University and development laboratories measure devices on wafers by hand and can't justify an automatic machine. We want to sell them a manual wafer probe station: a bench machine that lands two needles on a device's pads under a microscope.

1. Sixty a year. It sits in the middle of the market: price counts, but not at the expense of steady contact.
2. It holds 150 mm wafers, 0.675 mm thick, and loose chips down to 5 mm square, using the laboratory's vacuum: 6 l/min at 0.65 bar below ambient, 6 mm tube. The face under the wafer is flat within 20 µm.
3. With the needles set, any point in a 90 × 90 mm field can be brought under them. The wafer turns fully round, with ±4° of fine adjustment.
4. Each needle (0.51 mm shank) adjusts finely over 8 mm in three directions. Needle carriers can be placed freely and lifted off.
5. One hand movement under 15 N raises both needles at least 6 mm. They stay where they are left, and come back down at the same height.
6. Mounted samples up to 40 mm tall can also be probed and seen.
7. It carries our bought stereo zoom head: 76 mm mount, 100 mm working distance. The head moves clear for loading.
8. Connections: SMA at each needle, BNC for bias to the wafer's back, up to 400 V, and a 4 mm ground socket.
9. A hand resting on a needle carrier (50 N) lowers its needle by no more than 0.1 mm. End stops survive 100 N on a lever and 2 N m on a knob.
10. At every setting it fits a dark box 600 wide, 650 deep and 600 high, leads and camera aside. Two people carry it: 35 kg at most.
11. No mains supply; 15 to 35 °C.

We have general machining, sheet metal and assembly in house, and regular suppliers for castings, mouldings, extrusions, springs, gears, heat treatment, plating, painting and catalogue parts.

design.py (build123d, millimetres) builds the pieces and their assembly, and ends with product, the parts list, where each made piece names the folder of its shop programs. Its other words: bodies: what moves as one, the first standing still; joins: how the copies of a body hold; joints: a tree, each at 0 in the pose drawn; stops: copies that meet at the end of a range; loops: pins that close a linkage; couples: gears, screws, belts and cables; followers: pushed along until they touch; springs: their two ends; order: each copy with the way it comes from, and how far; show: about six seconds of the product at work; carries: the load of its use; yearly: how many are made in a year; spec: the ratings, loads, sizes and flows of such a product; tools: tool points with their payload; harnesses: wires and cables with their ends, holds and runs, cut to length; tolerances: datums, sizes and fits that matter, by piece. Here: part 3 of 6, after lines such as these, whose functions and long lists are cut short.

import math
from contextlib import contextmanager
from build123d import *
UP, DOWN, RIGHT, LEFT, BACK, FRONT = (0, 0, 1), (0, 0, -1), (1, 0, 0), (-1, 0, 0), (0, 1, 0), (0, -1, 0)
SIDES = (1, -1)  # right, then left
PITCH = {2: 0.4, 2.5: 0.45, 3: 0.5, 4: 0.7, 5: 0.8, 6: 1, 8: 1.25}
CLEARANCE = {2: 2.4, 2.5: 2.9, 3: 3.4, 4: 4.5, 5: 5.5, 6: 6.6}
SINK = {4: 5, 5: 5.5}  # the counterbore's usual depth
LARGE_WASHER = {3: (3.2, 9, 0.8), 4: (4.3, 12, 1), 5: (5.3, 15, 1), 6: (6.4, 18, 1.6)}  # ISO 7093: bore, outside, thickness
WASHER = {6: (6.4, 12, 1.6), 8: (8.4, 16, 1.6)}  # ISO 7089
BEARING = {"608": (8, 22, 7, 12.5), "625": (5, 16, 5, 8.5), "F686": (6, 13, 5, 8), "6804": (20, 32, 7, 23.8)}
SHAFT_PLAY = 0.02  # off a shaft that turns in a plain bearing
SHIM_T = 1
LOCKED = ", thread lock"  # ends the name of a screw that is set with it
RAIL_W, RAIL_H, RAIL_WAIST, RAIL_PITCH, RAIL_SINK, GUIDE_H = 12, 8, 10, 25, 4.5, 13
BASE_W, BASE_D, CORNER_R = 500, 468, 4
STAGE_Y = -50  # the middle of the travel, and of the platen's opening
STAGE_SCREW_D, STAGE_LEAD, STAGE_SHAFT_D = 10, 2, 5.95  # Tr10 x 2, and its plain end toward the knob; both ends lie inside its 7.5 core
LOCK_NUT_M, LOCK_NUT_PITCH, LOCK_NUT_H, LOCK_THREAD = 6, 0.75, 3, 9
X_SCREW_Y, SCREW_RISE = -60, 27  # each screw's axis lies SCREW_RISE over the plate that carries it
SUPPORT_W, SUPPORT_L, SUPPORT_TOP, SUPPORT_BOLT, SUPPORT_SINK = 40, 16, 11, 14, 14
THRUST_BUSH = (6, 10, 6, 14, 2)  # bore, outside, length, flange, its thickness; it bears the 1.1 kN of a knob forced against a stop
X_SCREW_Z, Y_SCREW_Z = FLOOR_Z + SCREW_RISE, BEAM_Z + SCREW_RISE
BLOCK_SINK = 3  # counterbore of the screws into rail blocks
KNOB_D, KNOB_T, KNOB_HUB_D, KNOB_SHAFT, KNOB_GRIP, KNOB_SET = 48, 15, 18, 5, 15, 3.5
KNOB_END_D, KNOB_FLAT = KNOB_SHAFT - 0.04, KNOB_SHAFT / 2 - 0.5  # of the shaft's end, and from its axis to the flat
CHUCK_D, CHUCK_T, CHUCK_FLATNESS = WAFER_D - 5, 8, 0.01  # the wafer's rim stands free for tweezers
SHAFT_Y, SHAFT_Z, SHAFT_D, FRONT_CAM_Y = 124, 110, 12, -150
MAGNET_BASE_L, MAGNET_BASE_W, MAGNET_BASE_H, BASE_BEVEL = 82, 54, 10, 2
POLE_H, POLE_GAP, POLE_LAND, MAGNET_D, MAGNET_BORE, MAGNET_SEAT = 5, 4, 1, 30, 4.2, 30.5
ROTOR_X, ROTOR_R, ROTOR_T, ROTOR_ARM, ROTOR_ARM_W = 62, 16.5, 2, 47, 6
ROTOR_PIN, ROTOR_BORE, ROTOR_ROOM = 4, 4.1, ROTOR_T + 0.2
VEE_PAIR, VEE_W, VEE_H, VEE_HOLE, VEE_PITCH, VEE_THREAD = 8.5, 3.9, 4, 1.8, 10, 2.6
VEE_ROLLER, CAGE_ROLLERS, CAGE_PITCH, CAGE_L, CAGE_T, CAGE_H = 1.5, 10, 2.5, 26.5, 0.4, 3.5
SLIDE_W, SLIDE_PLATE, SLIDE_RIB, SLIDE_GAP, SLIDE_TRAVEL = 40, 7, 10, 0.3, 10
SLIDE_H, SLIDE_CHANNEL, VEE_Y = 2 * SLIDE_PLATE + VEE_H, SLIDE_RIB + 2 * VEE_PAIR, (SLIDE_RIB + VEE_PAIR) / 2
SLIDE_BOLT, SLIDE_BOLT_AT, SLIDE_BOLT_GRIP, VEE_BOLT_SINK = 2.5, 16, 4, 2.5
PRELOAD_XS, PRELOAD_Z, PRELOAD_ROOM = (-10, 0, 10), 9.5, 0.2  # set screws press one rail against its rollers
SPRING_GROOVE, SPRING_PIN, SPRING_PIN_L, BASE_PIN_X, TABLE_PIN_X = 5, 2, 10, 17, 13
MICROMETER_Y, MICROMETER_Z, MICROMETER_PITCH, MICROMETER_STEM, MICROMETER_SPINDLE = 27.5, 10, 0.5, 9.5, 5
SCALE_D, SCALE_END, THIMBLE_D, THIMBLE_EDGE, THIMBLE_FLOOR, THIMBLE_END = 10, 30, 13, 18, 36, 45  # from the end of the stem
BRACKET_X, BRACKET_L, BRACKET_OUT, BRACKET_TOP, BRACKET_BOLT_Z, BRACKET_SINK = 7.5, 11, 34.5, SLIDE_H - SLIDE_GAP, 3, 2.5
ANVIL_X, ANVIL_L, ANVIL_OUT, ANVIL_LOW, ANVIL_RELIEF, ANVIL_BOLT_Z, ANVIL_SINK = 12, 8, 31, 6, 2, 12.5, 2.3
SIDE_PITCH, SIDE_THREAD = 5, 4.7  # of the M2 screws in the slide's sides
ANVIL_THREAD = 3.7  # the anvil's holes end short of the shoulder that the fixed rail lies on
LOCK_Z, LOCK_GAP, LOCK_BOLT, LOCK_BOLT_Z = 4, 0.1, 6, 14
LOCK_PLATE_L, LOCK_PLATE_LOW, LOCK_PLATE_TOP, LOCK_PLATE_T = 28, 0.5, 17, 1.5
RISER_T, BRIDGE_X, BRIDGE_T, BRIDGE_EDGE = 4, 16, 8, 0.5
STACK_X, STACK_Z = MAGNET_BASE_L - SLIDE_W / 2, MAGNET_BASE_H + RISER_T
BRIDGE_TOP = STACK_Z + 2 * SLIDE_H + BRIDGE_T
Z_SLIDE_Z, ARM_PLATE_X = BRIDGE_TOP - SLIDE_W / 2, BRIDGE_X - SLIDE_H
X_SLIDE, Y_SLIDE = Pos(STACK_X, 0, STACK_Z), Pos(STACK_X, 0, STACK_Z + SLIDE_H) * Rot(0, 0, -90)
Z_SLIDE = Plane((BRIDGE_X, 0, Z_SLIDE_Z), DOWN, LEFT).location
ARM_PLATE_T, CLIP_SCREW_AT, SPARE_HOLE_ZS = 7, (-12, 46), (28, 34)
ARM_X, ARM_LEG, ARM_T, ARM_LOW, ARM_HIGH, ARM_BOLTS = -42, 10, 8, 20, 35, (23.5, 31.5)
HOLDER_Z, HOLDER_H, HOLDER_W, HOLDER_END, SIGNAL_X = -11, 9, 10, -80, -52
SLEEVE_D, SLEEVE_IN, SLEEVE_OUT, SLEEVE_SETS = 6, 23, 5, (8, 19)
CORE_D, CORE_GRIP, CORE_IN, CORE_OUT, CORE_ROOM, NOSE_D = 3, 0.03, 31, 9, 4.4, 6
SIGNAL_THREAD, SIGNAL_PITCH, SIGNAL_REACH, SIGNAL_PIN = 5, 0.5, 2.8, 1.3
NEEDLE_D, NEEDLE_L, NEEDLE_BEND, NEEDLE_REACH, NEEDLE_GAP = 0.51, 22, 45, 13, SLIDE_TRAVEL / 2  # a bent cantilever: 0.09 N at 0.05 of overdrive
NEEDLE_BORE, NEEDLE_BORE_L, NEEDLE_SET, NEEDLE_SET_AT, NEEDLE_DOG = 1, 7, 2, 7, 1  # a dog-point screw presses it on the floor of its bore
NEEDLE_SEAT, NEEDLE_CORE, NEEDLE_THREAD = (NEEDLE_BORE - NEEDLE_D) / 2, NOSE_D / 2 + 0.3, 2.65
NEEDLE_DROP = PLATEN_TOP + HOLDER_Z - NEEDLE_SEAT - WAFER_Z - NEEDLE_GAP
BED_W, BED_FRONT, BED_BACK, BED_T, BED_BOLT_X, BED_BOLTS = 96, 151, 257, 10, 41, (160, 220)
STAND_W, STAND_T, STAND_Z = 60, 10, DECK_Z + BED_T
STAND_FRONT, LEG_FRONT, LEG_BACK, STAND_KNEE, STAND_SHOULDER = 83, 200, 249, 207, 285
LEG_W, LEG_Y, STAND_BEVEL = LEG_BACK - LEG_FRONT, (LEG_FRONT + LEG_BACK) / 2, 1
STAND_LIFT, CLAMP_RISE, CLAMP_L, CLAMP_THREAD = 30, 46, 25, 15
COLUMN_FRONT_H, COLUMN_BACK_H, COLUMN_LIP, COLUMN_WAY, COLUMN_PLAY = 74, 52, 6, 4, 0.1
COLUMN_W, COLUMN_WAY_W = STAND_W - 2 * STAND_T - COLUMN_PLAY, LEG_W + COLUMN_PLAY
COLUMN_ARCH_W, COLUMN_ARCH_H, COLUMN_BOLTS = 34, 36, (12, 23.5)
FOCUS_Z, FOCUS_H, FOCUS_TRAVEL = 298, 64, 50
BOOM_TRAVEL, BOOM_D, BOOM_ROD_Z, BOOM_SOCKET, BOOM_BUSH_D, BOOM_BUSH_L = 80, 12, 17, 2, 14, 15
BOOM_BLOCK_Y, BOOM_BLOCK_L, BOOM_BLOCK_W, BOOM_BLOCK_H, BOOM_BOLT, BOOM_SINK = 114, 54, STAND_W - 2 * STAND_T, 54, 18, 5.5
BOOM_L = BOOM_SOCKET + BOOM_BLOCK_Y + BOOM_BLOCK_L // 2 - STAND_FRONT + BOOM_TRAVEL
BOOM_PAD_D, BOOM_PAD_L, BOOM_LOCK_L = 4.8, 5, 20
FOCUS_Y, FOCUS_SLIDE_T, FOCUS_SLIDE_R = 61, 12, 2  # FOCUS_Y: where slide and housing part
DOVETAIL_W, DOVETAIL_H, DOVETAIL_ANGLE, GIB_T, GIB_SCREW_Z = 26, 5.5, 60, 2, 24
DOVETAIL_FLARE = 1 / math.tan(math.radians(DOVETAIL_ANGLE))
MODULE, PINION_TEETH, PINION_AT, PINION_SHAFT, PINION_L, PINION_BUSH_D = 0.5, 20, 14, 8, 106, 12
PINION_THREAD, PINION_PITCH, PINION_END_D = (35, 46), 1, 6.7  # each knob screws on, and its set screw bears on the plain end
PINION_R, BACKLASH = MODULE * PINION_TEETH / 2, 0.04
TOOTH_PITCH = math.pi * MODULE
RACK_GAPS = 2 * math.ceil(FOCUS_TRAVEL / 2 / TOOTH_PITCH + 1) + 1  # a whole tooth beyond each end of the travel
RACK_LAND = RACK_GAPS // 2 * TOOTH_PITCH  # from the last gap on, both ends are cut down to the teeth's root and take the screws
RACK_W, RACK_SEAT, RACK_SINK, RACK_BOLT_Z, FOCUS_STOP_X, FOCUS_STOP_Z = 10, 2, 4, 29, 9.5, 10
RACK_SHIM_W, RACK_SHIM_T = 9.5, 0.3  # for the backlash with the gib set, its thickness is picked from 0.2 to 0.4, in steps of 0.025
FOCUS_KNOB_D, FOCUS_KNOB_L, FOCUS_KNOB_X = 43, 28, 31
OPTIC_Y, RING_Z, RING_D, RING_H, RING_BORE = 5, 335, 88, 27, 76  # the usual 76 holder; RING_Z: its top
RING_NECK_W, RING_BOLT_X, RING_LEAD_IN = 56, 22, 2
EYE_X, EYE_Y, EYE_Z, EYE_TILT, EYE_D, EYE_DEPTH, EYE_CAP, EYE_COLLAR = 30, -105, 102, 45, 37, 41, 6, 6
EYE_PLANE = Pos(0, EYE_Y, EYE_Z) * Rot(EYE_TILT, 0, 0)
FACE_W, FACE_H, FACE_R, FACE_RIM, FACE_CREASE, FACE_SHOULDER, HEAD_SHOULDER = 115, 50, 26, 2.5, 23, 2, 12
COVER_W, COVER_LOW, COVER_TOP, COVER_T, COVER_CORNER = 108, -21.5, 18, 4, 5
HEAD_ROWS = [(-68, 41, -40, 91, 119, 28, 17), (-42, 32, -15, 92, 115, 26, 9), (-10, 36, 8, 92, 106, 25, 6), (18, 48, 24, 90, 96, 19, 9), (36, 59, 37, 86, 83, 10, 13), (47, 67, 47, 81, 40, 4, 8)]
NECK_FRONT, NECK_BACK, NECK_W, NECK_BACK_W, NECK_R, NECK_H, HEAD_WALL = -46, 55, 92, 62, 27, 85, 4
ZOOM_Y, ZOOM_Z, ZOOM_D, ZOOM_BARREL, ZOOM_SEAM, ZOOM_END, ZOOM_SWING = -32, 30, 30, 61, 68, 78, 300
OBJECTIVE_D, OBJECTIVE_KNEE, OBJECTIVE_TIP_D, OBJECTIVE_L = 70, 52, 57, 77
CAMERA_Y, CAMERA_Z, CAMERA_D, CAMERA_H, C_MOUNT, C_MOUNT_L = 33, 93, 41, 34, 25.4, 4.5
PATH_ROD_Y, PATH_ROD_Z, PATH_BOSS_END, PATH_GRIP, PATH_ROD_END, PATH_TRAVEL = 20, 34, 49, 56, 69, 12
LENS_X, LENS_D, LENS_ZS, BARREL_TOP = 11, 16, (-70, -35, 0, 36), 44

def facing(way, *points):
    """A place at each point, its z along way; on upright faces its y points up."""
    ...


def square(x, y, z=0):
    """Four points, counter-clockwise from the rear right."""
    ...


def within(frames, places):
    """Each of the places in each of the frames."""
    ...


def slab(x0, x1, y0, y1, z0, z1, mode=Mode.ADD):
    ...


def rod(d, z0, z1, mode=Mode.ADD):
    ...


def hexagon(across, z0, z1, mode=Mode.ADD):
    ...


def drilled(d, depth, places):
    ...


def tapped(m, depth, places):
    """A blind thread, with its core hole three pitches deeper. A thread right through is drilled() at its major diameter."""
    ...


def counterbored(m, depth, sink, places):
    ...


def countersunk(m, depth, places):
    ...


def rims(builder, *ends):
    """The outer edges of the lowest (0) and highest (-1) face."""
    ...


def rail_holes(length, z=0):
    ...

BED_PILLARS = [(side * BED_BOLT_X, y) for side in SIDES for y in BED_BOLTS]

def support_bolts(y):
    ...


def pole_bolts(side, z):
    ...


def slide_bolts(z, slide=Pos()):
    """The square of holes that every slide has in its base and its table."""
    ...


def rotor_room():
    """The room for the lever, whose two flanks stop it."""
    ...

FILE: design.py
def make_magnet_base():
    room = rotor_room()
    with BuildPart() as base:
        slab(0, MAGNET_BASE_L, -MAGNET_BASE_W / 2, MAGNET_BASE_W / 2, POLE_H, MAGNET_BASE_H)
        chamfer(ShapeList(rims(base, -1)).sort_by(Axis.X)[:-1], BASE_BEVEL)
        slab(MAGNET_BASE_L - SLIDE_W, MAGNET_BASE_L, -SLIDE_W / 2, SLIDE_W / 2, MAGNET_BASE_H, STACK_Z)  # lifts the X slide, so that fingers get round its thimble
        extrude(room, ROTOR_ROOM, UP, mode=Mode.SUBTRACT)
        drilled(ROTOR_PIN, STACK_Z, [Pos(ROTOR_X, 0, STACK_Z)])
        drilled(SLIDE_BOLT, STACK_Z, slide_bolts(0, X_SLIDE))
        for side in SIDES:
            inner, outer = pole_bolts(side, POLE_H)
            drilled(3, MAGNET_BASE_H, [inner])
            tapped(3, 5, [outer])
    return base.part


def make_pole_shoe(side):
    """It stands on a narrow land along its outer edge, which gathers the flux."""
    inner, land, outer = (side * y for y in (POLE_GAP / 2, MAGNET_BASE_W / 2 - POLE_LAND, MAGNET_BASE_W / 2))
    with BuildPart() as shoe:
        slab(0, MAGNET_BASE_L, *sorted((inner, outer)), POLE_LAND, POLE_H)
        slab(0, MAGNET_BASE_L, *sorted((land, outer)), 0, POLE_LAND)
        drilled(MAGNET_SEAT, POLE_H, [Pos(ROTOR_X, 0, POLE_H)])
        countersunk(3, POLE_H, pole_bolts(side, POLE_LAND))
    return shoe.part


def make_magnet_lever():
    with BuildPart() as lever:
        with BuildSketch():
            Circle(ROTOR_R)
            with Locations((ROTOR_ARM / 2, 0)):
                SlotOverall(ROTOR_ARM, ROTOR_ARM_W)
        extrude(amount=ROTOR_T)
        drilled(ROTOR_BORE, ROTOR_T, [Pos(0, 0, ROTOR_T)])
    return lever.part


# The rails, each about the line of its rollers: two flank the base's rib, two hang upside down in the table
INNER_VEES = [Rot(0, 0, turn) * Pos(0, VEE_Y, SLIDE_H / 2) for turn in (0, 180)]
OUTER_VEES = within(INNER_VEES, [Rot(180, 0, 0)])


def vee_bolts(z):
    return facing(DOWN, *[((k + 0.5) * VEE_PITCH - SLIDE_W / 2, VEE_HOLE - VEE_PAIR / 2, z) for k in range(SLIDE_W // VEE_PITCH)])


def make_vee_rail():
    with BuildPart() as rail:
        with BuildSketch(Plane.YZ):
            with Locations(((VEE_W - VEE_PAIR) / 2, 0)):
                Rectangle(VEE_W, VEE_H)
            chamfer(vertices(), 0.2)
            Rectangle(VEE_ROLLER + 0.02, VEE_ROLLER + 0.02, rotation=45, mode=Mode.SUBTRACT)
        extrude(amount=SLIDE_W / 2, both=True)
        drilled(2, VEE_THREAD, vee_bolts(-VEE_H / 2))
        drilled(3, VEE_H, vee_bolts(VEE_THREAD - VEE_H / 2))
    return rail.part


def make_roller_cage():
    with BuildPart() as cage:
        Box(CAGE_L, CAGE_T, CAGE_H)
        with Locations(*[Pos((k - (CAGE_ROLLERS - 1) / 2) * CAGE_PITCH, 0) * Rot(45 * (-1) ** k, 0, 0) for k in range(CAGE_ROLLERS)]):
            Cylinder(VEE_ROLLER / 2, VEE_ROLLER - 0.1)
    return cage.part


def bracket_bolts(y, x=0):
    return facing(BACK, *[(x + side * SIDE_PITCH / 2, y, BRACKET_BOLT_Z) for side in SIDES])


def anvil_bolts(y, x=0):
    return facing(BACK, *[(x, y, ANVIL_BOLT_Z + side * SIDE_PITCH / 2) for side in SIDES])


def lock_bolts(y):
    return facing(FRONT, *[(side * LOCK_BOLT, y, LOCK_BOLT_Z) for side in SIDES])


def preload_screws(y):
    return facing(FRONT, *[(x, y, PRELOAD_Z) for x in PRELOAD_XS])


def make_slide_base():
    """Its holes are alike at both ends, so that the micrometer can point either way."""
    half = SLIDE_W / 2
    with BuildPart() as base:
        slab(-half, half, LOCK_GAP - half, half, 0, SLIDE_PLATE - SLIDE_GAP)
        slab(-half, half, -VEE_Y, VEE_Y, 0, SLIDE_PLATE)  # seat of the inner rails; the outer ones run clear beside it
        slab(-half, half, -SLIDE_RIB / 2, SLIDE_RIB / 2, 0, SLIDE_PLATE + VEE_H - SLIDE_GAP)
        with BuildSketch(Plane.YZ):  # the spring lies in the rib
            with Locations((0, (SLIDE_H + VEE_H) / 2)):
                SlotCenterToCenter(VEE_H, SPRING_GROOVE, rotation=90)
        extrude(amount=half, both=True, mode=Mode.SUBTRACT)
        counterbored(SLIDE_BOLT, SLIDE_PLATE, SLIDE_PLATE - SLIDE_BOLT_GRIP, slide_bolts(SLIDE_PLATE))
        counterbored(2, SLIDE_PLATE, VEE_BOLT_SINK, within(INNER_VEES, vee_bolts(-SLIDE_H / 2)))
        tapped(3, 5.5, facing(FRONT, (0, LOCK_GAP - half, LOCK_Z)))
        for end in SIDES:
            drilled(SPRING_PIN, SLIDE_PLATE, [Pos(end * BASE_PIN_X, 0, SLIDE_PLATE)])
            tapped(2, SIDE_THREAD, bracket_bolts(half, end * BRACKET_X))
    return base.part


def make_slide_table():
    half = SLIDE_W / 2
    with BuildPart() as table:
        slab(-half, half, -half, half - SLIDE_GAP, SLIDE_PLATE + SLIDE_GAP, SLIDE_H)
        slab(-half, half, -SLIDE_CHANNEL / 2 - PRELOAD_ROOM, SLIDE_CHANNEL / 2, 0, SLIDE_H - SLIDE_PLATE, Mode.SUBTRACT)
        slab(-half, half, -VEE_Y, VEE_Y, 0, SLIDE_H - SLIDE_PLATE + SLIDE_GAP, Mode.SUBTRACT)  # clear of the inner rails
        tapped(SLIDE_BOLT, 5, slide_bolts(SLIDE_H))
        counterbored(2, SLIDE_PLATE, VEE_BOLT_SINK, within(OUTER_VEES, vee_bolts(-SLIDE_H / 2)))
        drilled(2, half - SLIDE_CHANNEL / 2, preload_screws(-half))
        tapped(2, SIDE_THREAD, lock_bolts(-half))
        for end in SIDES:
            drilled(SPRING_PIN, SLIDE_PLATE, [Pos(end * TABLE_PIN_X, 0, SLIDE_H)])
            tapped(2, ANVIL_THREAD, anvil_bolts(half - SLIDE_GAP, end * ANVIL_X))
    return table.part


def make_micrometer_bracket():
    side, end = SLIDE_W / 2, BRACKET_L / 2
    with BuildPart() as bracket:
        slab(-end, end, side, BRACKET_OUT, 0.1, BRACKET_TOP)
        drilled(MICROMETER_STEM, BRACKET_L, facing(RIGHT, (end, MICROMETER_Y, MICROMETER_Z)))
        drilled(3, BRACKET_TOP - MICROMETER_Z, [Pos(0, MICROMETER_Y, BRACKET_TOP)])
        counterbored(2, BRACKET_OUT - side, BRACKET_SINK, bracket_bolts(BRACKET_OUT))
    return bracket.part


def make_anvil():
    side = SLIDE_W / 2 - SLIDE_GAP
    with BuildPart() as anvil:
        slab(-ANVIL_L / 2, ANVIL_L / 2, side, ANVIL_OUT, ANVIL_LOW, SLIDE_H)
        chamfer(anvil.edges().filter_by(Axis.X).sort_by_distance((0, 0, 0))[0], ANVIL_RELIEF)  # clear of the slide's base
        counterbored(2, ANVIL_OUT - side, ANVIL_SINK, anvil_bolts(ANVIL_OUT))
    return anvil.part


def make_lock_plate():
    """About its slot, whose ends stop the slide."""
    with BuildPart() as plate:
        with BuildSketch():
            with Locations((0, LOCK_PLATE_LOW - LOCK_Z)):
                RectangleRounded(LOCK_PLATE_L, LOCK_PLATE_TOP - LOCK_PLATE_LOW, 1.5, align=(Align.CENTER, Align.MIN))
            SlotOverall(SLIDE_TRAVEL + 3, 3.2, mode=Mode.SUBTRACT)
        extrude(amount=LOCK_PLATE_T)
        drilled(CLEARANCE[2], LOCK_PLATE_T, [Pos(side * LOCK_BOLT, LOCK_BOLT_Z - LOCK_Z, LOCK_PLATE_T) for side in SIDES])
    return plate.part


def make_micrometer_sleeve():
    with BuildPart() as sleeve:  # z from the end of the stem
        rod(MICROMETER_STEM - 0.02, 0, BRACKET_L)
        chamfer(rims(sleeve, 0), 0.3)
        rod(SCALE_D, BRACKET_L, SCALE_END)
        rod(MICROMETER_SPINDLE, 0, SCALE_END, Mode.SUBTRACT)
        with Locations(*[(0, SCALE_D / 2, THIMBLE_EDGE - SLIDE_TRAVEL / 2 + k) for k in range(SLIDE_TRAVEL + 1)]):  # millimetre ticks
            Box(4, 0.3, 0.2, mode=Mode.SUBTRACT)
    return sleeve.part


def make_micrometer_thimble():
    tip, barrel, bevel, button = (ANVIL_L + BRACKET_L) / 2 - ANVIL_X - BRACKET_X, THIMBLE_D - 1, 4, 3
    with BuildPart() as thimble:  # with its spindle; the grip is finely knurled
        rod(THIMBLE_D, SCALE_END, THIMBLE_END - button)
        chamfer(rims(thimble, -1), 0.8)
        rod(8, THIMBLE_END - button, THIMBLE_END)
        chamfer(rims(thimble, -1), 0.5)
        rod(barrel, THIMBLE_EDGE + bevel, SCALE_END)
        with Locations((0, 0, THIMBLE_EDGE + bevel / 2)):
            Cone(barrel / 2 - 0.5, barrel / 2, bevel)
        with Locations((0, 0, THIMBLE_EDGE)):
            with PolarLocations(barrel / 2 - 0.15, 10):  # a tick each 0.05
                Box(1, 0.2, 6, mode=Mode.SUBTRACT)
        rod(SCALE_D + 0.2, THIMBLE_EDGE, THIMBLE_FLOOR, Mode.SUBTRACT)
        rod(MICROMETER_SPINDLE, tip, THIMBLE_FLOOR)
    return thimble.part


def make_bridge():
    """An angle that lies on the Y slide and carries the Z slide on its leg."""
    half = SLIDE_W / 2
    with BuildPart() as bridge:
        slab(BRIDGE_X, MAGNET_BASE_L, -half, half, BRIDGE_TOP - BRIDGE_T, BRIDGE_TOP)
        slab(BRIDGE_X, BRIDGE_X + BRIDGE_T, -half, half, BRIDGE_TOP - SLIDE_W, BRIDGE_TOP)
        chamfer(rims(bridge, -1), BRIDGE_EDGE)
        counterbored(SLIDE_BOLT, BRIDGE_T, BRIDGE_T - SLIDE_BOLT_GRIP, slide_bolts(SLIDE_H + BRIDGE_T, Y_SLIDE))
        holes = sorted(slide_bolts(0, Z_SLIDE), key=lambda place: place.position.Z)
        drilled(SLIDE_BOLT, BRIDGE_T, holes[:2])
        tapped(SLIDE_BOLT, 5, holes[2:])
    return bridge.part


def arm_bolts(x):
    return facing(RIGHT, *[(x, 0, z) for z in ARM_BOLTS])


def clip_screw():
    """It takes the clip of a signal lead."""
    return facing(LEFT, (ARM_PLATE_X - ARM_PLATE_T, *CLIP_SCREW_AT))


def make_arm_plate():
    with BuildPart() as plate:
        slab(ARM_PLATE_X - ARM_PLATE_T, ARM_PLATE_X, -SLIDE_W / 2, SLIDE_W / 2, BRIDGE_TOP - SLIDE_W, BRIDGE_TOP)
        counterbored(SLIDE_BOLT, ARM_PLATE_T, ARM_PLATE_T - SLIDE_BOLT_GRIP, slide_bolts(SLIDE_H + ARM_PLATE_T, Z_SLIDE))
        countersunk(3, ARM_PLATE_T, arm_bolts(ARM_PLATE_X))
        drilled(3, ARM_PLATE_T, clip_screw())
        drilled(3, ARM_PLATE_T, facing(RIGHT, *[(ARM_PLATE_X, SLIDE_BOLT_AT, z) for z in SPARE_HOLE_ZS]))  # tapped for an arm at the side
    return plate.part


def make_probe_arm():
    root, knee, foot = ARM_PLATE_X - ARM_PLATE_T, ARM_X + ARM_LEG, HOLDER_Z + HOLDER_H / 2
    with BuildPart() as arm:
        with BuildSketch(Plane.XZ) as outline:
            Polygon((ARM_X, foot), (knee, foot), (knee, ARM_LOW), (root, ARM_LOW), (root, ARM_HIGH), (ARM_X, ARM_HIGH), align=None)
            fillet(outline.vertices().sort_by_distance((knee, ARM_LOW, 0))[0], 3.5)
        extrude(amount=ARM_T / 2, both=True)
        tapped(3, 8, arm_bolts(root) + facing(DOWN, (ARM_X + ARM_LEG / 2, 0, foot)))
    return arm.part


def sleeve_sets():
    return facing(FRONT, *[(x, -HOLDER_W / 2, 0) for x in SLEEVE_SETS])


def signal_port():
    return facing(BACK, (SIGNAL_X - HOLDER_END, HOLDER_W / 2, 0))


def holder_bolt(z):
    return facing(DOWN, (ARM_X + ARM_LEG / 2 - HOLDER_END, 0, z - HOLDER_H / 2))


def make_probe_holder():
    """The screening body; x runs back from its nose end."""
    mouth = facing(LEFT, (0, 0, 0))
    with BuildPart() as holder:
        slab(0, ARM_X + ARM_LEG + 1 - HOLDER_END, -HOLDER_W / 2, HOLDER_W / 2, -HOLDER_H / 2, HOLDER_H / 2)
        drilled(SLEEVE_D, SLEEVE_IN, mouth)
        drilled(CORE_ROOM, CORE_IN + 3, mouth)
        drilled(SIGNAL_THREAD, HOLDER_W / 2, signal_port())
        drilled(SIGNAL_THREAD - SIGNAL_PITCH, HOLDER_W / 2 + 2, signal_port())
        drilled(2, HOLDER_W / 2, sleeve_sets())
        counterbored(3, HOLDER_H, BLOCK_SINK, holder_bolt(0))
    return holder.part


def make_probe_sleeve():
    with BuildPart() as sleeve:
        rod(SLEEVE_D - 0.04, -SLEEVE_IN, SLEEVE_OUT)
        chamfer(rims(sleeve, 0, -1), 0.5)
        rod(CORE_D - CORE_GRIP, -SLEEVE_IN, SLEEVE_OUT, Mode.SUBTRACT)
    return sleeve.part


NEEDLE_SCREW = facing(BACK, (0, NOSE_D / 2, NEEDLE_SET_AT))


def make_probe_core():
    """Grips the needle in its nose and leads the signal back to the jack; z points to the nose, y up."""
    with BuildPart() as core:
        rod(CORE_D, -CORE_IN, SLEEVE_OUT)
        rod(NOSE_D, SLEEVE_OUT, CORE_OUT)
        chamfer(rims(core, 0, -1), 0.3)
        drilled(NEEDLE_BORE, NEEDLE_BORE_L, [Pos(0, 0, CORE_OUT)])
        drilled(NEEDLE_SET, NEEDLE_THREAD, NEEDLE_SCREW)
        drilled(NEEDLE_SET - PITCH[NEEDLE_SET], NEEDLE_CORE, NEEDLE_SCREW)  # ends above the bore's floor
        drilled(SIGNAL_PIN, CORE_D, facing(RIGHT, (CORE_D / 2, 0, HOLDER_END - SIGNAL_X)))  # takes the jack's split pin
    return core.part


def make_needle():
    """z runs along its shank from the core's nose, y up."""
    bend, point, radius = math.radians(NEEDLE_BEND), 3, 1.5
    leg, knee = NEEDLE_DROP / math.sin(bend), Vector(0, 0, NEEDLE_REACH - NEEDLE_DROP / math.tan(bend))
    tail, way = knee - (0, 0, NEEDLE_L - leg), Vector(0, -math.sin(bend), math.cos(bend))
    with BuildPart() as needle:
        with BuildLine():
            FilletPolyline(tail, knee, knee + way * (leg - point), radius=radius)
        with BuildSketch(Plane(tail)):
            Circle(NEEDLE_D / 2)
        sweep()
        with Locations(Plane(knee + way * (leg - point / 2), RIGHT, way)):
            Cone(NEEDLE_D / 2, 0.01, point)
    return needle.part


def make_signal_jack():
    with BuildPart() as jack:  # SMA, 1/4-36
        rod(SIGNAL_PIN, -HOLDER_W / 2 - 1, 0)
        rod(SIGNAL_THREAD, -SIGNAL_REACH, 0)
        hexagon(8, 0, 2)
        rod(6.35, 2, 9.5)
        rod(4.6, 7.6, 9.5, Mode.SUBTRACT)
        rod(0.9, 4.5, 9.5, Mode.SUBTRACT)
    return jack.part


# ---------------------------------------------------------------- microscope stand and focus mount


def column_bolts(z):
    return facing(DOWN, *square(*COLUMN_BOLTS, z))


def stand_clamps(x):
    return [facing((side, 0, 0), (side * x, 0, CLAMP_RISE))[0] for side in SIDES]


def make_stand_bed():
    """y from its front edge."""
    with BuildPart() as bed:
        with BuildSketch():
            RectangleRounded(BED_W, BED_BACK - BED_FRONT, CORNER_R, align=(Align.CENTER, Align.MIN))
        extrude(amount=BED_T)
        with Locations((0, -BED_FRONT)):
            drilled(6, BED_T, [Pos(x, y, BED_T) for x, y in BED_PILLARS])
            counterbored(5, BED_T, SINK[5], within([Pos(0, LEG_Y)], column_bolts(0)))
    return bed.part


def make_stand_column():
    """About the middle of its foot. The lips of its ways take the head's moment, the front ones high up."""
    half = LEG_W / 2 + COLUMN_LIP
    with BuildPart() as column:
        with BuildSketch(Plane.YZ):
            Polygon((-half, 0), (half, 0), (half, COLUMN_BACK_H), (COLUMN_LIP - half, COLUMN_FRONT_H), (-half, COLUMN_FRONT_H), align=None)
            SlotOverall(2 * COLUMN_ARCH_H, COLUMN_ARCH_W, rotation=90, mode=Mode.SUBTRACT)
        extrude(amount=COLUMN_W / 2 + COLUMN_WAY, both=True)
        with GridLocations(COLUMN_W + 2 * COLUMN_WAY, 1, 2, 1):
            Box(2 * COLUMN_WAY, COLUMN_WAY_W, 2 * COLUMN_FRONT_H, mode=Mode.SUBTRACT)
        tapped(6, CLAMP_THREAD, stand_clamps(COLUMN_W / 2))
        tapped(5, 13, column_bolts(0))
    return column.part


def stand_plate():
    """x runs to the rear from the leg's front edge, y up from the bed, z to the right."""
    front, knee, back = (y - LEG_FRONT for y in (STAND_FRONT, STAND_KNEE, LEG_BACK))
    middle = FOCUS_Z - STAND_Z
    low, top = middle - FOCUS_H / 2, middle + FOCUS_H / 2
    with BuildPart() as plate:
        with BuildSketch() as outline:
            Polygon((0, 0), (back, 0), (back, STAND_SHOULDER - STAND_Z), (knee, top), (front, top), (front, low), (0, low), align=None)
            fillet([v for v in outline.vertices() if v.X > front and v.Y > 0], CORNER_R)
        extrude(amount=STAND_T / 2, both=True)
        chamfer(rims(plate, 0, -1), STAND_BEVEL)
        with BuildSketch():  # its lower end stops the raised stand on the thumb screw
            with Locations((LEG_W / 2, CLAMP_RISE - STAND_LIFT / 2 + (CLEARANCE[6] - 6) / 2)):
                SlotCenterToCenter(STAND_LIFT, CLEARANCE[6], rotation=90)
        extrude(amount=STAND_T / 2, both=True, mode=Mode.SUBTRACT)
    return plate.part


def on_stand_plate(*points):
    """Places on a plate's left face, from the middle of the boom's block."""
    return facing(DOWN, *[(BOOM_BLOCK_Y - LEG_FRONT + y, FOCUS_Z - STAND_Z + z, -STAND_T / 2) for y, z in points])


BOOM_BOLTS = [(side * BOOM_BOLT, 0) for side in SIDES]


def make_stand_plate():
    blank = stand_plate()
    with BuildPart() as plate:
        add(blank)
        tapped(4, 6.7, on_stand_plate(*BOOM_BOLTS))
    return plate.part


def make_left_stand_plate():
    blank = stand_plate()
    with BuildPart() as plate:
        add(blank)
        counterbored(4, STAND_T, BOOM_SINK, on_stand_plate(*BOOM_BOLTS))
        drilled(CLEARANCE[6], STAND_T, on_stand_plate((0, BOOM_ROD_Z)))
    return plate.part


def boom_rods(way, y):
    """The upper rod, then the lower."""
    return facing(way, *[(0, y, side * BOOM_ROD_Z) for side in SIDES])


def boom_bolts(x):
    return facing(LEFT, *[(x, y, z) for y, z in BOOM_BOLTS])


def boom_lock(x):
    return facing(LEFT, (x, 0, BOOM_ROD_Z))


def make_boom_block():
    with BuildPart() as block:
        Box(BOOM_BLOCK_W, BOOM_BLOCK_L, BOOM_BLOCK_H)
        drilled(BOOM_BUSH_D, BOOM_BLOCK_L, boom_rods(BACK, BOOM_BLOCK_L / 2))
        drilled(CLEARANCE[4], BOOM_BLOCK_W, boom_bolts(-BOOM_BLOCK_W / 2))
        drilled(6, BOOM_BLOCK_W / 2, boom_lock(-BOOM_BLOCK_W / 2))
    return block.part


def make_boom_pad():
    """Lies between the lock screw and the upper rod."""
    with BuildPart() as pad:
        rod(BOOM_PAD_D, 0, BOOM_PAD_L)
        chamfer(rims(pad, 0), 0.3)
    return pad.part


def make_boom_rod():
    with BuildPart() as boom:
        rod(BOOM_D, 0, BOOM_L)
        chamfer(rims(boom, 0, -1), 0.5)
        tapped(5, 12, facing(DOWN, (0, 0, 0)) + facing(UP, (0, 0, BOOM_L)))
    return boom.part


def dovetail(left, right, height):
    """Section that widens from y = 0 to height."""
    with BuildSketch() as section:
        Polygon((left, 0), (right, 0), (right + height * DOVETAIL_FLARE, height), (left - height * DOVETAIL_FLARE, height), align=None)
    return section.sketch


WAY_RIGHT, WAY_DEPTH = DOVETAIL_W / 2 + 0.03, DOVETAIL_H + 0.3
GIB_FACE = -WAY_RIGHT
WAY_LEFT = GIB_FACE - GIB_T - 0.3
RACK_ROOM_W, RACK_ROOM_DEPTH, RACK_SEAT_W = RACK_W + 2, PINION_AT - PINION_R + 1, RACK_W + 0.1
SHIM_SEAT = RACK_SEAT - RACK_SHIM_T
STOP_GROOVE_W, STOP_GROOVE_DEPTH, STOP_GROOVE_END = 3.4, 4, FOCUS_STOP_Z - FOCUS_TRAVEL / 2 - 1.5
GIB_SCREW_Y = 3.5  # their lock nuts bear on the housing alone, clear of the slide
GIB_SEAT = GIB_FACE - GIB_T - (GIB_SCREW_Y - 1.5) * DOVETAIL_FLARE  # floor of the dimples that the gib screws bear in


def gib_screws(x):
    return facing(LEFT, *[(x, GIB_SCREW_Y, side * GIB_SCREW_Z) for side in SIDES])


def focus_stops():
    return facing(BACK, *[(side * FOCUS_STOP_X, STAND_FRONT - FOCUS_Y, side * FOCUS_STOP_Z) for side in SIDES])

def make_focus_housing():
    """y from the parting face, onto which the gib draws the slide; z from the pinion's height."""
    half, deep, high = STAND_W / 2, STAND_FRONT - FOCUS_Y, FOCUS_H / 2
    way = dovetail(WAY_LEFT, WAY_RIGHT, WAY_DEPTH)
    with BuildPart() as housing:
        slab(-half, half, 0, deep, -high, high)
        extrude(way, high, both=True, mode=Mode.SUBTRACT)
        slab(-RACK_ROOM_W / 2, RACK_ROOM_W / 2, 0, RACK_ROOM_DEPTH, -high, high, Mode.SUBTRACT)
        drilled(PINION_BUSH_D, STAND_W, facing(RIGHT, (half, PINION_AT, 0)))
        counterbored(5, deep, SINK[5], boom_rods(FRONT, RACK_ROOM_DEPTH))
        drilled(BOOM_D, BOOM_SOCKET, boom_rods(BACK, deep))
        # Gib and stop screws: clear at first, tapped next to the way
        drilled(3, half + GIB_FACE, gib_screws(-half))
        drilled(CLEARANCE[3], 6, gib_screws(-half))
        drilled(3, deep, focus_stops())
        drilled(CLEARANCE[3], 9, focus_stops())
    return housing.part


GIB_SECTION = [(x - y * DOVETAIL_FLARE, y) for x, y in ((GIB_FACE - GIB_T, 0.2), (GIB_FACE, 0.2), (GIB_FACE, DOVETAIL_H), (GIB_FACE - GIB_T, DOVETAIL_H))]


def make_gib():
    with BuildPart() as gib:
        with BuildSketch():
            Polygon(*GIB_SECTION, align=None)
        extrude(amount=FOCUS_H / 2, both=True)
        drilled(3, 5, gib_screws(GIB_SEAT - 5))
    return gib.part


def ring_bolts(y, z):
    return facing(BACK, *[(side * RING_BOLT_X, y, z) for side in SIDES])


def rack_bolts(y):
    return facing(BACK, *[(0, y, side * RACK_BOLT_Z) for side in SIDES])


RING_MIDDLE = RING_Z - RING_H / 2 - FOCUS_Z


def make_focus_slide():
    half, high = STAND_W / 2, FOCUS_H / 2
    tongue = dovetail(-DOVETAIL_W / 2, DOVETAIL_W / 2, DOVETAIL_H)
    with BuildPart() as slide:
        slab(-half, half, -FOCUS_SLIDE_T, 0, -high, high)
        fillet(slide.edges().filter_by(Axis.Z).group_by(Axis.Y)[0], FOCUS_SLIDE_R)
        extrude(tongue, high, both=True)
        slab(-RACK_SEAT_W / 2, RACK_SEAT_W / 2, SHIM_SEAT, DOVETAIL_H, -high, high, Mode.SUBTRACT)
        with BuildSketch(Plane.XZ.offset(-DOVETAIL_H)):  # two grooves, each closed at one end for its stop screw
            with Locations(*[(side * FOCUS_STOP_X, side * (STOP_GROOVE_END + high)) for side in SIDES]):
                SlotOverall(FOCUS_H, STOP_GROOVE_W, rotation=90)
        extrude(amount=STOP_GROOVE_DEPTH, mode=Mode.SUBTRACT)
        tapped(2, 6, rack_bolts(SHIM_SEAT))
        counterbored(4, FOCUS_SLIDE_T, SINK[4], ring_bolts(0, RING_MIDDLE))
    return slide.part


def make_rack_shim():
    with BuildPart() as shim:
        slab(-RACK_SHIM_W / 2, RACK_SHIM_W / 2, -FOCUS_H / 2, FOCUS_H / 2, 0, RACK_SHIM_T)
        drilled(CLEARANCE[2], RACK_SHIM_T, [Pos(0, side * RACK_BOLT_Z, RACK_SHIM_T) for side in SIDES])
    return shim.part


def make_rack():
    line, slope = PINION_AT - PINION_R, math.tan(math.radians(20))
    gap = TOOTH_PITCH / 4 + BACKLASH / 2  # half a gap on the pitch line
    root, tip, floor = gap - 1.25 * MODULE * slope, gap + MODULE * slope, line - 1.25 * MODULE
    with BuildPart() as rack:
        slab(-RACK_W / 2, RACK_W / 2, RACK_SEAT, line + MODULE, -FOCUS_H / 2, FOCUS_H / 2)
        with BuildSketch(Plane.YZ):
            with GridLocations(1, TOOTH_PITCH, 1, RACK_GAPS):
                Polygon((floor, -root), (line + MODULE, -tip), (line + MODULE, tip), (floor, root), align=None)
        extrude(amount=RACK_W / 2, both=True, mode=Mode.SUBTRACT)
        for end in SIDES:
            slab(-RACK_W / 2, RACK_W / 2, floor, line + MODULE, *sorted((end * RACK_LAND, end * FOCUS_H / 2)), Mode.SUBTRACT)
        counterbored(2, line, RACK_SINK, rack_bolts(line + MODULE))
    return rack.part


def pinion_outline():
    """Involute teeth of 20 degrees, one of them along x."""
    base, root, tip = PINION_R * math.cos(math.radians(20)), PINION_R - 1.25 * MODULE, PINION_R + MODULE

    def flank(radius, tooth, side):
        lean, pressure = math.acos(min(base / radius, 1)), math.radians(20)
        half = math.pi / (2 * PINION_TEETH) + math.tan(pressure) - pressure - math.tan(lean) + lean
        angle = 2 * math.pi * tooth / PINION_TEETH + side * half
        return radius * math.cos(angle), radius * math.sin(angle)

    with BuildSketch() as outline:
        with BuildLine():
            for k in range(PINION_TEETH):
                for side in SIDES:
                    Line(flank(root, k, side), flank(base, k, side))
                    ThreePointArc(*[flank(radius, k, side) for radius in (base, PINION_R, tip)])
                Line(flank(tip, k, -1), flank(tip, k, 1))
                Line(flank(root, k, 1), flank(root, k + 1, -1))
        make_face()
    return outline.sketch


def make_pinion():
    teeth = pinion_outline()
    with BuildPart() as pinion:
        rod(PINION_END_D, -PINION_L / 2, PINION_L / 2)
        chamfer(rims(pinion, 0, -1), 0.5)
        rod(PINION_SHAFT - SHAFT_PLAY, -PINION_THREAD[1], PINION_THREAD[1])
        extrude(teeth, RACK_W / 2, both=True)
    return pinion.part


# The brake lies in each knob's recess: on the bush's flange a nylon and a steel washer, a disc spring that presses with 95 N, a thrust washer
FRICTION_X, DISC_T, DISC_H, DISC_SQUEEZE = STAND_W / 2 + 2, 0.4, 0.9, 0.15
DISC_X = FRICTION_X + 2 * WASHER[8][2] - DISC_SQUEEZE
FOCUS_KNOB_SEAT = DISC_X + DISC_H + SHIM_T - FOCUS_KNOB_X
FOCUS_KNOB_THREAD = PINION_THREAD[1] + 1.5 * PINION_PITCH - FOCUS_KNOB_X
FOCUS_KNOB_SEAT_D, FOCUS_KNOB_SET, FOCUS_KNOB_BORE = 18, 19, PINION_L / 2 - FOCUS_KNOB_X + 1
FOCUS_KNOB_EDGE, DISH_D, DISH_DEPTH = 1.5, 35, 3
FLUTES, FLUTE_D, FLUTE_R, FLUTE_L = 24, 8, FOCUS_KNOB_D / 2 + 3.5, 22
FOCUS_RIM_D = 2 * FLUTE_R - FLUTE_D - 0.2  # the plain band beyond the flutes


def make_focus_knob():
    with BuildPart() as part:
        rod(FOCUS_KNOB_D, 0, FLUTE_L)
        rod(FOCUS_RIM_D, FLUTE_L, FOCUS_KNOB_L)
        chamfer(rims(part, 0, -1), FOCUS_KNOB_EDGE)
        with PolarLocations(FLUTE_R, FLUTES):
            rod(FLUTE_D, 0, FOCUS_KNOB_L, Mode.SUBTRACT)
        with Locations((0, 0, FOCUS_KNOB_L - DISH_DEPTH / 2)):
            Cone(DISH_D / 2 - DISH_DEPTH, DISH_D / 2, DISH_DEPTH, mode=Mode.SUBTRACT)
        rod(FOCUS_KNOB_SEAT_D, 0, FOCUS_KNOB_SEAT, Mode.SUBTRACT)
        rod(PINION_SHAFT, 0, FOCUS_KNOB_THREAD, Mode.SUBTRACT)
        rod(PINION_SHAFT - PINION_PITCH, 0, FOCUS_KNOB_BORE, Mode.SUBTRACT)
        drilled(4, FOCUS_KNOB_D / 2, facing(FRONT, (0, -FOCUS_KNOB_D / 2, FOCUS_KNOB_SET)))
    return part.part


def ring_sets(radius):
    return [place for way in (FRONT, RIGHT, LEFT) for place in facing(way, Vector(way) * radius - Vector(0, 0, RING_H / 2))]


def make_holder_ring():
    back = FOCUS_Y - FOCUS_SLIDE_T - OPTIC_Y
    with BuildPart() as ring:
        with BuildSketch() as outline:
            Circle(RING_D / 2)
            Rectangle(RING_NECK_W, back, align=(Align.CENTER, Align.MIN))
            fillet(outline.vertices().filter_by_position(Axis.Y, 1, back - 1), 8)
            Circle(RING_BORE / 2, mode=Mode.SUBTRACT)
        extrude(amount=-RING_H)
        chamfer(ring.faces().sort_by(Axis.Z)[-1].inner_wires()[0].edges(), RING_LEAD_IN)  # leads the head in
        tapped(4, 8.5, ring_bolts(back, -RING_H / 2))
        drilled(4, 8, ring_sets(RING_D / 2))
    return ring.part


# ---------------------------------------------------------------- trinocular zoom head, bought as a unit


def housing_section(width, height, radius, crease, shoulder):
    """Round below, with a shoulder that slopes from the top to a crease on each side."""
    right = [(width / 2, -height / 2), (width / 2, height / 2 - crease), (width / 2 - shoulder, height / 2)]
    with BuildSketch() as section:
        Polygon(*right, *[(-x, y) for x, y in reversed(right)], align=None)
        fillet(section.vertices().group_by(Axis.Y)[0], radius)
        fillet(section.vertices().group_by(Axis.Y)[-1], HEAD_SHOULDER)
    return section.sketch


def face_section(wall):
    return housing_section(FACE_W - 2 * wall, FACE_H - 2 * wall, FACE_R - wall, FACE_CREASE - wall, FACE_SHOULDER)


def prism_housing(wall):
    """The flowing upper housing; with a wall, the room inside it."""
    sections = [EYE_PLANE * Pos(0, 0, -EYE_DEPTH - (wall or FACE_RIM)) * face_section(wall)]
    for y0, z0, y1, z1, width, radius, crease in HEAD_ROWS[: -1 if wall else None]:
        place = Pos(0, (y0 + y1) / 2, (z0 + z1) / 2) * Rot(math.degrees(math.atan2(z1 - z0, y1 - y0)), 0, 0)
        sections.append(place * housing_section(width - 2 * wall, math.hypot(y1 - y0, z1 - z0) - 2 * wall, radius - wall, crease - wall / 2, HEAD_SHOULDER))
    return loft(sections)


def neck_outline(wall):
    front, back = (NECK_W / 2 - wall, NECK_FRONT + wall), (NECK_BACK_W / 2 - wall, NECK_BACK - wall)
    with BuildSketch() as outline:
        Polygon(front, back, (-back[0], back[1]), (-front[0], front[1]), align=None)
        fillet(outline.vertices(), NECK_R - wall)
    return outline.sketch


def eye_places(z):
    return [EYE_PLANE * Pos(side * EYE_X, 0, z) for side in SIDES]


ZOOM_AXIS = facing(RIGHT, (0, ZOOM_Y, ZOOM_Z))
PATH_AXIS = facing(RIGHT, (0, PATH_ROD_Y, PATH_ROD_Z))


def make_head_body():
    housing, room, neck, throat = prism_housing(0), prism_housing(HEAD_WALL), neck_outline(0), neck_outline(HEAD_WALL)
    outline = face_section(0)
    with BuildPart() as face:
        extrude(outline, FACE_RIM, DOWN)
        fillet(rims(face, -1), FACE_RIM - 0.1)
    with BuildPart() as body:
        extrude(neck, NECK_H)
        fillet(rims(body, -1), 10)
        fillet(rims(body, 0), 2)
        add([housing, EYE_PLANE * Pos(0, 0, -EYE_DEPTH) * face.part])
        with Locations(*ZOOM_AXIS):
            Cylinder(ZOOM_D / 2, 2 * ZOOM_BARREL)
        with Locations(*PATH_AXIS):
            rod(14, 0, PATH_BOSS_END)
        with Locations((0, CAMERA_Y, CAMERA_Z)):  # the camera port flares into the shoulders
            Cone(CAMERA_D / 2 + 1, CAMERA_D / 2 - 2.5, 12, align=(Align.CENTER, Align.CENTER, Align.MAX))
        add(room, mode=Mode.SUBTRACT)
        extrude(throat.moved(Pos(0, 0, HEAD_WALL)), NECK_H - 4 * HEAD_WALL, mode=Mode.SUBTRACT)
        rod(OBJECTIVE_D - 10, 0, HEAD_WALL, Mode.SUBTRACT)
        drilled(22, 25, [Pos(0, CAMERA_Y, CAMERA_Z)])
        drilled(26, 2 * HEAD_WALL, eye_places(1 - EYE_DEPTH))
        drilled(6.1, 2 * ZOOM_BARREL, within(ZOOM_AXIS, [Pos(0, 0, ZOOM_BARREL)]))
        drilled(4.1, PATH_ROD_END, within(PATH_AXIS, [Pos(0, 0, PATH_ROD_END)]))
    return body.part


def make_objective_housing():
    with BuildPart() as housing:  # with the twin barrels of the two light paths
        with BuildSketch(Plane.XZ) as section:
            spigot, wide, tip = RING_BORE / 2 - 0.05, OBJECTIVE_D / 2, OBJECTIVE_TIP_D / 2
            Polygon((0, 3 - OBJECTIVE_L), (24, 3 - OBJECTIVE_L), (24, -OBJECTIVE_L), (tip, -OBJECTIVE_L), (wide, -OBJECTIVE_KNEE), (wide, -RING_H), (spigot, -RING_H), (spigot, 0), (wide - 5, 0), (wide - 5, -OBJECTIVE_KNEE), (24, 7 - OBJECTIVE_L), (0, 7 - OBJECTIVE_L), align=None)
            fillet(section.vertices().sort_by_distance((wide, -OBJECTIVE_KNEE, 0))[0], 60)
            fillet(section.vertices().sort_by_distance((tip, -OBJECTIVE_L, 0))[0], 2)
        revolve(axis=Axis.Z)
        with GridLocations(2 * LENS_X, 1, 2, 1):
            rod(LENS_D + 4, 4 - OBJECTIVE_L, BARREL_TOP)
            rod(LENS_D, -OBJECTIVE_L, BARREL_TOP, Mode.SUBTRACT)
    return housing.part


def make_eyepiece_cover():
    with BuildPart() as cover:  # z from the housing's face
        with BuildSketch() as outline:
            with Locations((0, (COVER_TOP + COVER_LOW) / 2)):
                Rectangle(COVER_W, COVER_TOP - COVER_LOW)
            fillet(outline.vertices().group_by(Axis.Y)[0], FACE_R - (FACE_W - COVER_W) / 2)
            fillet(outline.vertices().group_by(Axis.Y)[-1], COVER_CORNER)
        extrude(amount=COVER_T)
        fillet(rims(cover, -1), 1.5)
        with GridLocations(2 * EYE_X, 1, 2, 1):
            rod(EYE_D + 5, 0, EYE_COLLAR)
            rod(EYE_D + 5, EYE_COLLAR + 0.5, 10)  # a seam parts the turning collar from its foot
            with Locations((0, 0, 11)):
                Cone((EYE_D + 5) / 2, (EYE_D - 1) / 2, 2)
            rod(EYE_D - 1, 0, 24)
            rod(30, 0, 24, Mode.SUBTRACT)  # takes 30 eyepieces
    return cover.part


def make_eyepiece():
    with BuildPart() as eyepiece:  # z from its eye end
        rod(EYE_D, 24 - EYE_DEPTH, 0)
        fillet(rims(eyepiece, -1), 2)
        rod(EYE_D, -EYE_CAP - 0.5, -EYE_CAP, Mode.SUBTRACT)  # seam under the eye cap
        rod(EYE_D - 1, -EYE_CAP - 0.5, -EYE_CAP)
        rod(29.95, 6 - EYE_DEPTH, 24 - EYE_DEPTH)
        rod(26, -EYE_DEPTH, 0, Mode.SUBTRACT)
        rod(31, -1.5, 0, Mode.SUBTRACT)
    return eyepiece.part


def make_lens(d):
    with BuildPart() as lens:
        with BuildSketch(Plane.XZ):
            with BuildLine():
                Polyline((0, 2), (0, -2), (d / 2, -2), (d / 2, 1))
                TangentArc((0, 2), (d / 2, 1), tangent=(1, 0))
            make_face()
        revolve(axis=Axis.Z)
    return lens.part


def make_inclining_prism():
    with BuildPart() as prism:
        with BuildSketch(Plane.YZ):
            Polygon((-10, 0), (10, 0), (10, 8), (-2, 24), (-10, 16), align=None)
        extrude(amount=9, both=True)
    return prism.part


def make_erecting_prism():
    with BuildPart() as prism:
        with BuildSketch(Plane.XZ):
            Polygon((-18, 0), (0, -18), (18, 0), align=None)
        extrude(amount=9, both=True)
    return prism.part


def make_zoom_knobs():
    with BuildPart() as knobs:  # both, on their shaft
        rod(ZOOM_D, ZOOM_BARREL + 0.2, ZOOM_END)
        fillet(rims(knobs, -1), 2)
        rod(ZOOM_D - 8, ZOOM_END - 0.6, ZOOM_END, Mode.SUBTRACT)
        rod(ZOOM_D, ZOOM_SEAM, ZOOM_SEAM + 0.5, Mode.SUBTRACT)  # seam between scale ring and grip
        rod(ZOOM_D - 1, ZOOM_SEAM, ZOOM_SEAM + 0.5)
        with PolarLocations(ZOOM_D / 2 + 0.4, 24):  # grip flutes
            rod(2, ZOOM_END - 9, ZOOM_END - 2.5, Mode.SUBTRACT)
        with PolarLocations(ZOOM_D / 2, 8, 180, ZOOM_SWING):  # a tick at each step of magnification
            rod(0.6, ZOOM_BARREL + 1, ZOOM_BARREL + 4, Mode.SUBTRACT)
        rod(6, 0, ZOOM_BARREL + 1)
        mirror(about=Plane.XY)
    return knobs.part


def make_path_rod():
    with BuildPart() as pull:  # slides the mirror that sends one path to the camera
        rod(6.5, PATH_GRIP, PATH_ROD_END)
        fillet(rims(pull, 0, -1), 1.5)
        rod(4, 8, PATH_GRIP + 1)
    return pull.part


def make_camera_adapter():
    with BuildPart() as adapter:
        rod(CAMERA_D, 0, CAMERA_H)
        chamfer(rims(adapter, 0), 3)
        chamfer(rims(adapter, -1), 0.6)
        rod(CAMERA_D, CAMERA_H - 8.5, CAMERA_H - 8, Mode.SUBTRACT)  # seam under the focusing ring
        rod(CAMERA_D - 1, CAMERA_H - 8.5, CAMERA_H - 8)
        rod(C_MOUNT, CAMERA_H, CAMERA_H + C_MOUNT_L)  # C-mount, 1"-32
        rod(20, 0, CAMERA_H + C_MOUNT_L, Mode.SUBTRACT)
        drilled(5, 6, facing(RIGHT, (CAMERA_D / 2, 0, CAMERA_H - 4)))
    return adapter.part


# ---------------------------------------------------------------- putting it together, in the fitter's order

PLACES, BODIES, ORDER = {}, {"frame": []}, []
JOINS, JOINTS, STOPS, LOOPS, COUPLES, FOLLOWERS, SPRINGS = [], [], [], [], [], [], []
BENCHES = [ORDER]  # the machine's steps, then those of the groups being built aside


def turned(place, way=UP):
    """A direction of a place, in the product's frame."""
    return [round(c, 6) for c in (place * Pos(way)).position - place.position]


def spot(place, *point):
    return [round(c, 3) for c in (place * Pos(*point)).position]


def copy(piece, place, body):
    PLACES.setdefault(piece, []).append(place)
    name = f"{piece}-{len(PLACES[piece])}"
    BODIES.setdefault(body, []).append(name)
    return name


def step(names, way, travel):
    BENCHES[-1].append({"put": names, "from": list(way), "travel": travel} if BENCHES[-1] else {"put": names})


def fit(piece, places, body="frame", way=None, travel=30, into=None, by="press"):
    """Fits a copy at each place. It comes from way, or else along its own axis."""
    ways = {}
    names = [copy(piece, place, body) for place in places]
    for name, place in zip(names, places):
        ways.setdefault(tuple(way or turned(place)), []).append(name)
        JOINS.extend([name, other, by] for other in into or [])
    for each, together in ways.items():
        step(together, each, travel)
    return names


def fit_unit(parts, place, way=None, travel=30):
    """Fits the parts of a bought unit, each on its body, in one step."""
    names = [copy(piece, place, body) for piece, body in parts.items()]
    step(names, way or turned(place), travel)
    return names


def screw(kind, m, length, places, body="frame", lock=""):
    return fit(f"{kind} screw M{m}x{length}{lock}", places, body, travel=length + 1)


def screw_on_washer(m, length, places, body, lock=""):
    washers = fit(f"Large washer M{m}", places, body, travel=10)
    screw("Cap", m, length, within(places, [Pos(0, 0, LARGE_WASHER[m][2])]), body, lock)
    return washers


def screw_under_chuck(length, places, body):
    """M4 screws that come in from the side before they go home."""
    for place in places:
        outward = Vector(place.position.X, place.position.Y - STAGE_Y).normalized() * CHUCK_D
        BENCHES[-1].append({"put": [copy(f"Cap screw M4x{length}", place, body)], "path": [turned(place, (0, 0, length + 1)), list(outward)]})


def spring(piece, place, length, ends, way=None, travel=30, body=None):
    """A coil spring along the z of its place, between two bodies."""
    [name] = fit(piece, [place], body or ends[0], way, travel)
    SPRINGS.append({"copy": name, "from": [ends[0], spot(place)], "to": [ends[1], spot(place, 0, 0, length)]})


def bearing(number, place, outer_body, inner_body, way=None, travel=10):
    return fit_unit({f"Outer ring {number}": outer_body, f"Inner ring {number}": inner_body}, place, way, travel)


def press(*pairs):
    JOINS.extend([*pair, "press"] for pair in pairs)


@contextmanager
def built_aside(name, way, travel):
    BENCHES.append([])
    yield
    ORDER.append({"group": name, "steps": BENCHES.pop()})
    step([f"@{name}"], way, travel)


def joint(name, kind, on, place, way=UP, **more):
    """The body that a joint moves has the joint's name."""
    JOINTS.append({"name": name, "type": kind, "on": on, "moves": name, "at": spot(place), "axis": turned(place, way), **more})


def stops(name, ends, *pairs):
    STOPS.extend({"joint": name, "at": end, "between": list(pair)} for end, pair in zip(ends, pairs))


def either_way(travel):
    return [-travel / 2, travel / 2]


def turns(ends, pitch):
    return [360 * end / pitch for end in ends]


def fit_knob(piece, place, body):
    fit(piece, [place], body)
    screw("Set", 3, 6, within([place], facing(RIGHT, (KNOB_FLAT + 6, 0, KNOB_SET))), body, LOCKED)


def fit_guides(piece, length, rails, blocks, on, body):
    """Two rails; the four blocks slide on from one end."""
    fit(piece, rails, on)
    screw("Cap", 3, 10, within(rails, rail_holes(length, RAIL_H - RAIL_SINK)), on)
    fit("Rail block 12", blocks, body, turned(rails[0], RIGHT), length)


def fit_lead_screw(piece, axis, nut_at, knob_body, carriage):
    names = [copy(piece, axis, knob_body), copy(piece.replace("screw", "nut"), axis * Pos(0, 0, nut_at), carriage)]
    step(names, UP, 60)
    COUPLES.append({"follows": carriage, "drive": knob_body, "ratio": STAGE_LEAD / 360, "between": names[::-1], "unit": True})
    return names[0]


def fit_lock_nuts(places, body):
    """Behind a thrust washer, one nut sets the end play and a second locks it."""
    fit("Lead screw washer", places, body)
    for z in (SHIM_T, SHIM_T + LOCK_NUT_H):
        fit("Lock nut", within(places, [Pos(0, 0, z)]), body)


def fit_supports(lead_screw, axis, span, on, knob_body):
    """Two flanged bushes locate the screw at its far end; a ball bearing carries the knob's end."""
    far, near = [axis * Pos(0, 0, end * (span + SUPPORT_L / 2)) for end in (-1, 1)]
    fit("Lead screw washer", within([axis], facing(DOWN, (0, 0, SHIM_T - span))), knob_body)
    with built_aside(f"{knob_body} locating bearing", turned(axis, DOWN), 170):
        blocks = fit("Locating block", [far], on)
        for face in (UP, DOWN):
            fit("Thrust bush", within([far], facing(face, Vector(face) * (SUPPORT_L / 2 - THRUST_BUSH[4]))), on, into=blocks)
    with built_aside(f"{knob_body} support bearing", turned(axis), 170):
        blocks += fit("Bearing block", [near], on)
        outer, inner = bearing("F686", near * Pos(0, 0, SUPPORT_L / 2 - BEARING["F686"][2]), on, knob_body)
        press((outer, blocks[-1]), (inner, lead_screw))
    screw("Cap", 4, 30, within([far, near], support_bolts(SUPPORT_TOP - SUPPORT_SINK)), on)
    fit_lock_nuts(within([axis], facing(DOWN, (0, 0, -span - SUPPORT_L))), knob_body)
    return blocks


[X_AXIS], [Y_AXIS] = facing(RIGHT, (0, X_SCREW_Y, X_SCREW_Z)), facing(FRONT, (0, STAGE_Y, Y_SCREW_Z))
[LEVER_AXIS] = facing(RIGHT, (0, SHAFT_Y, SHAFT_Z))
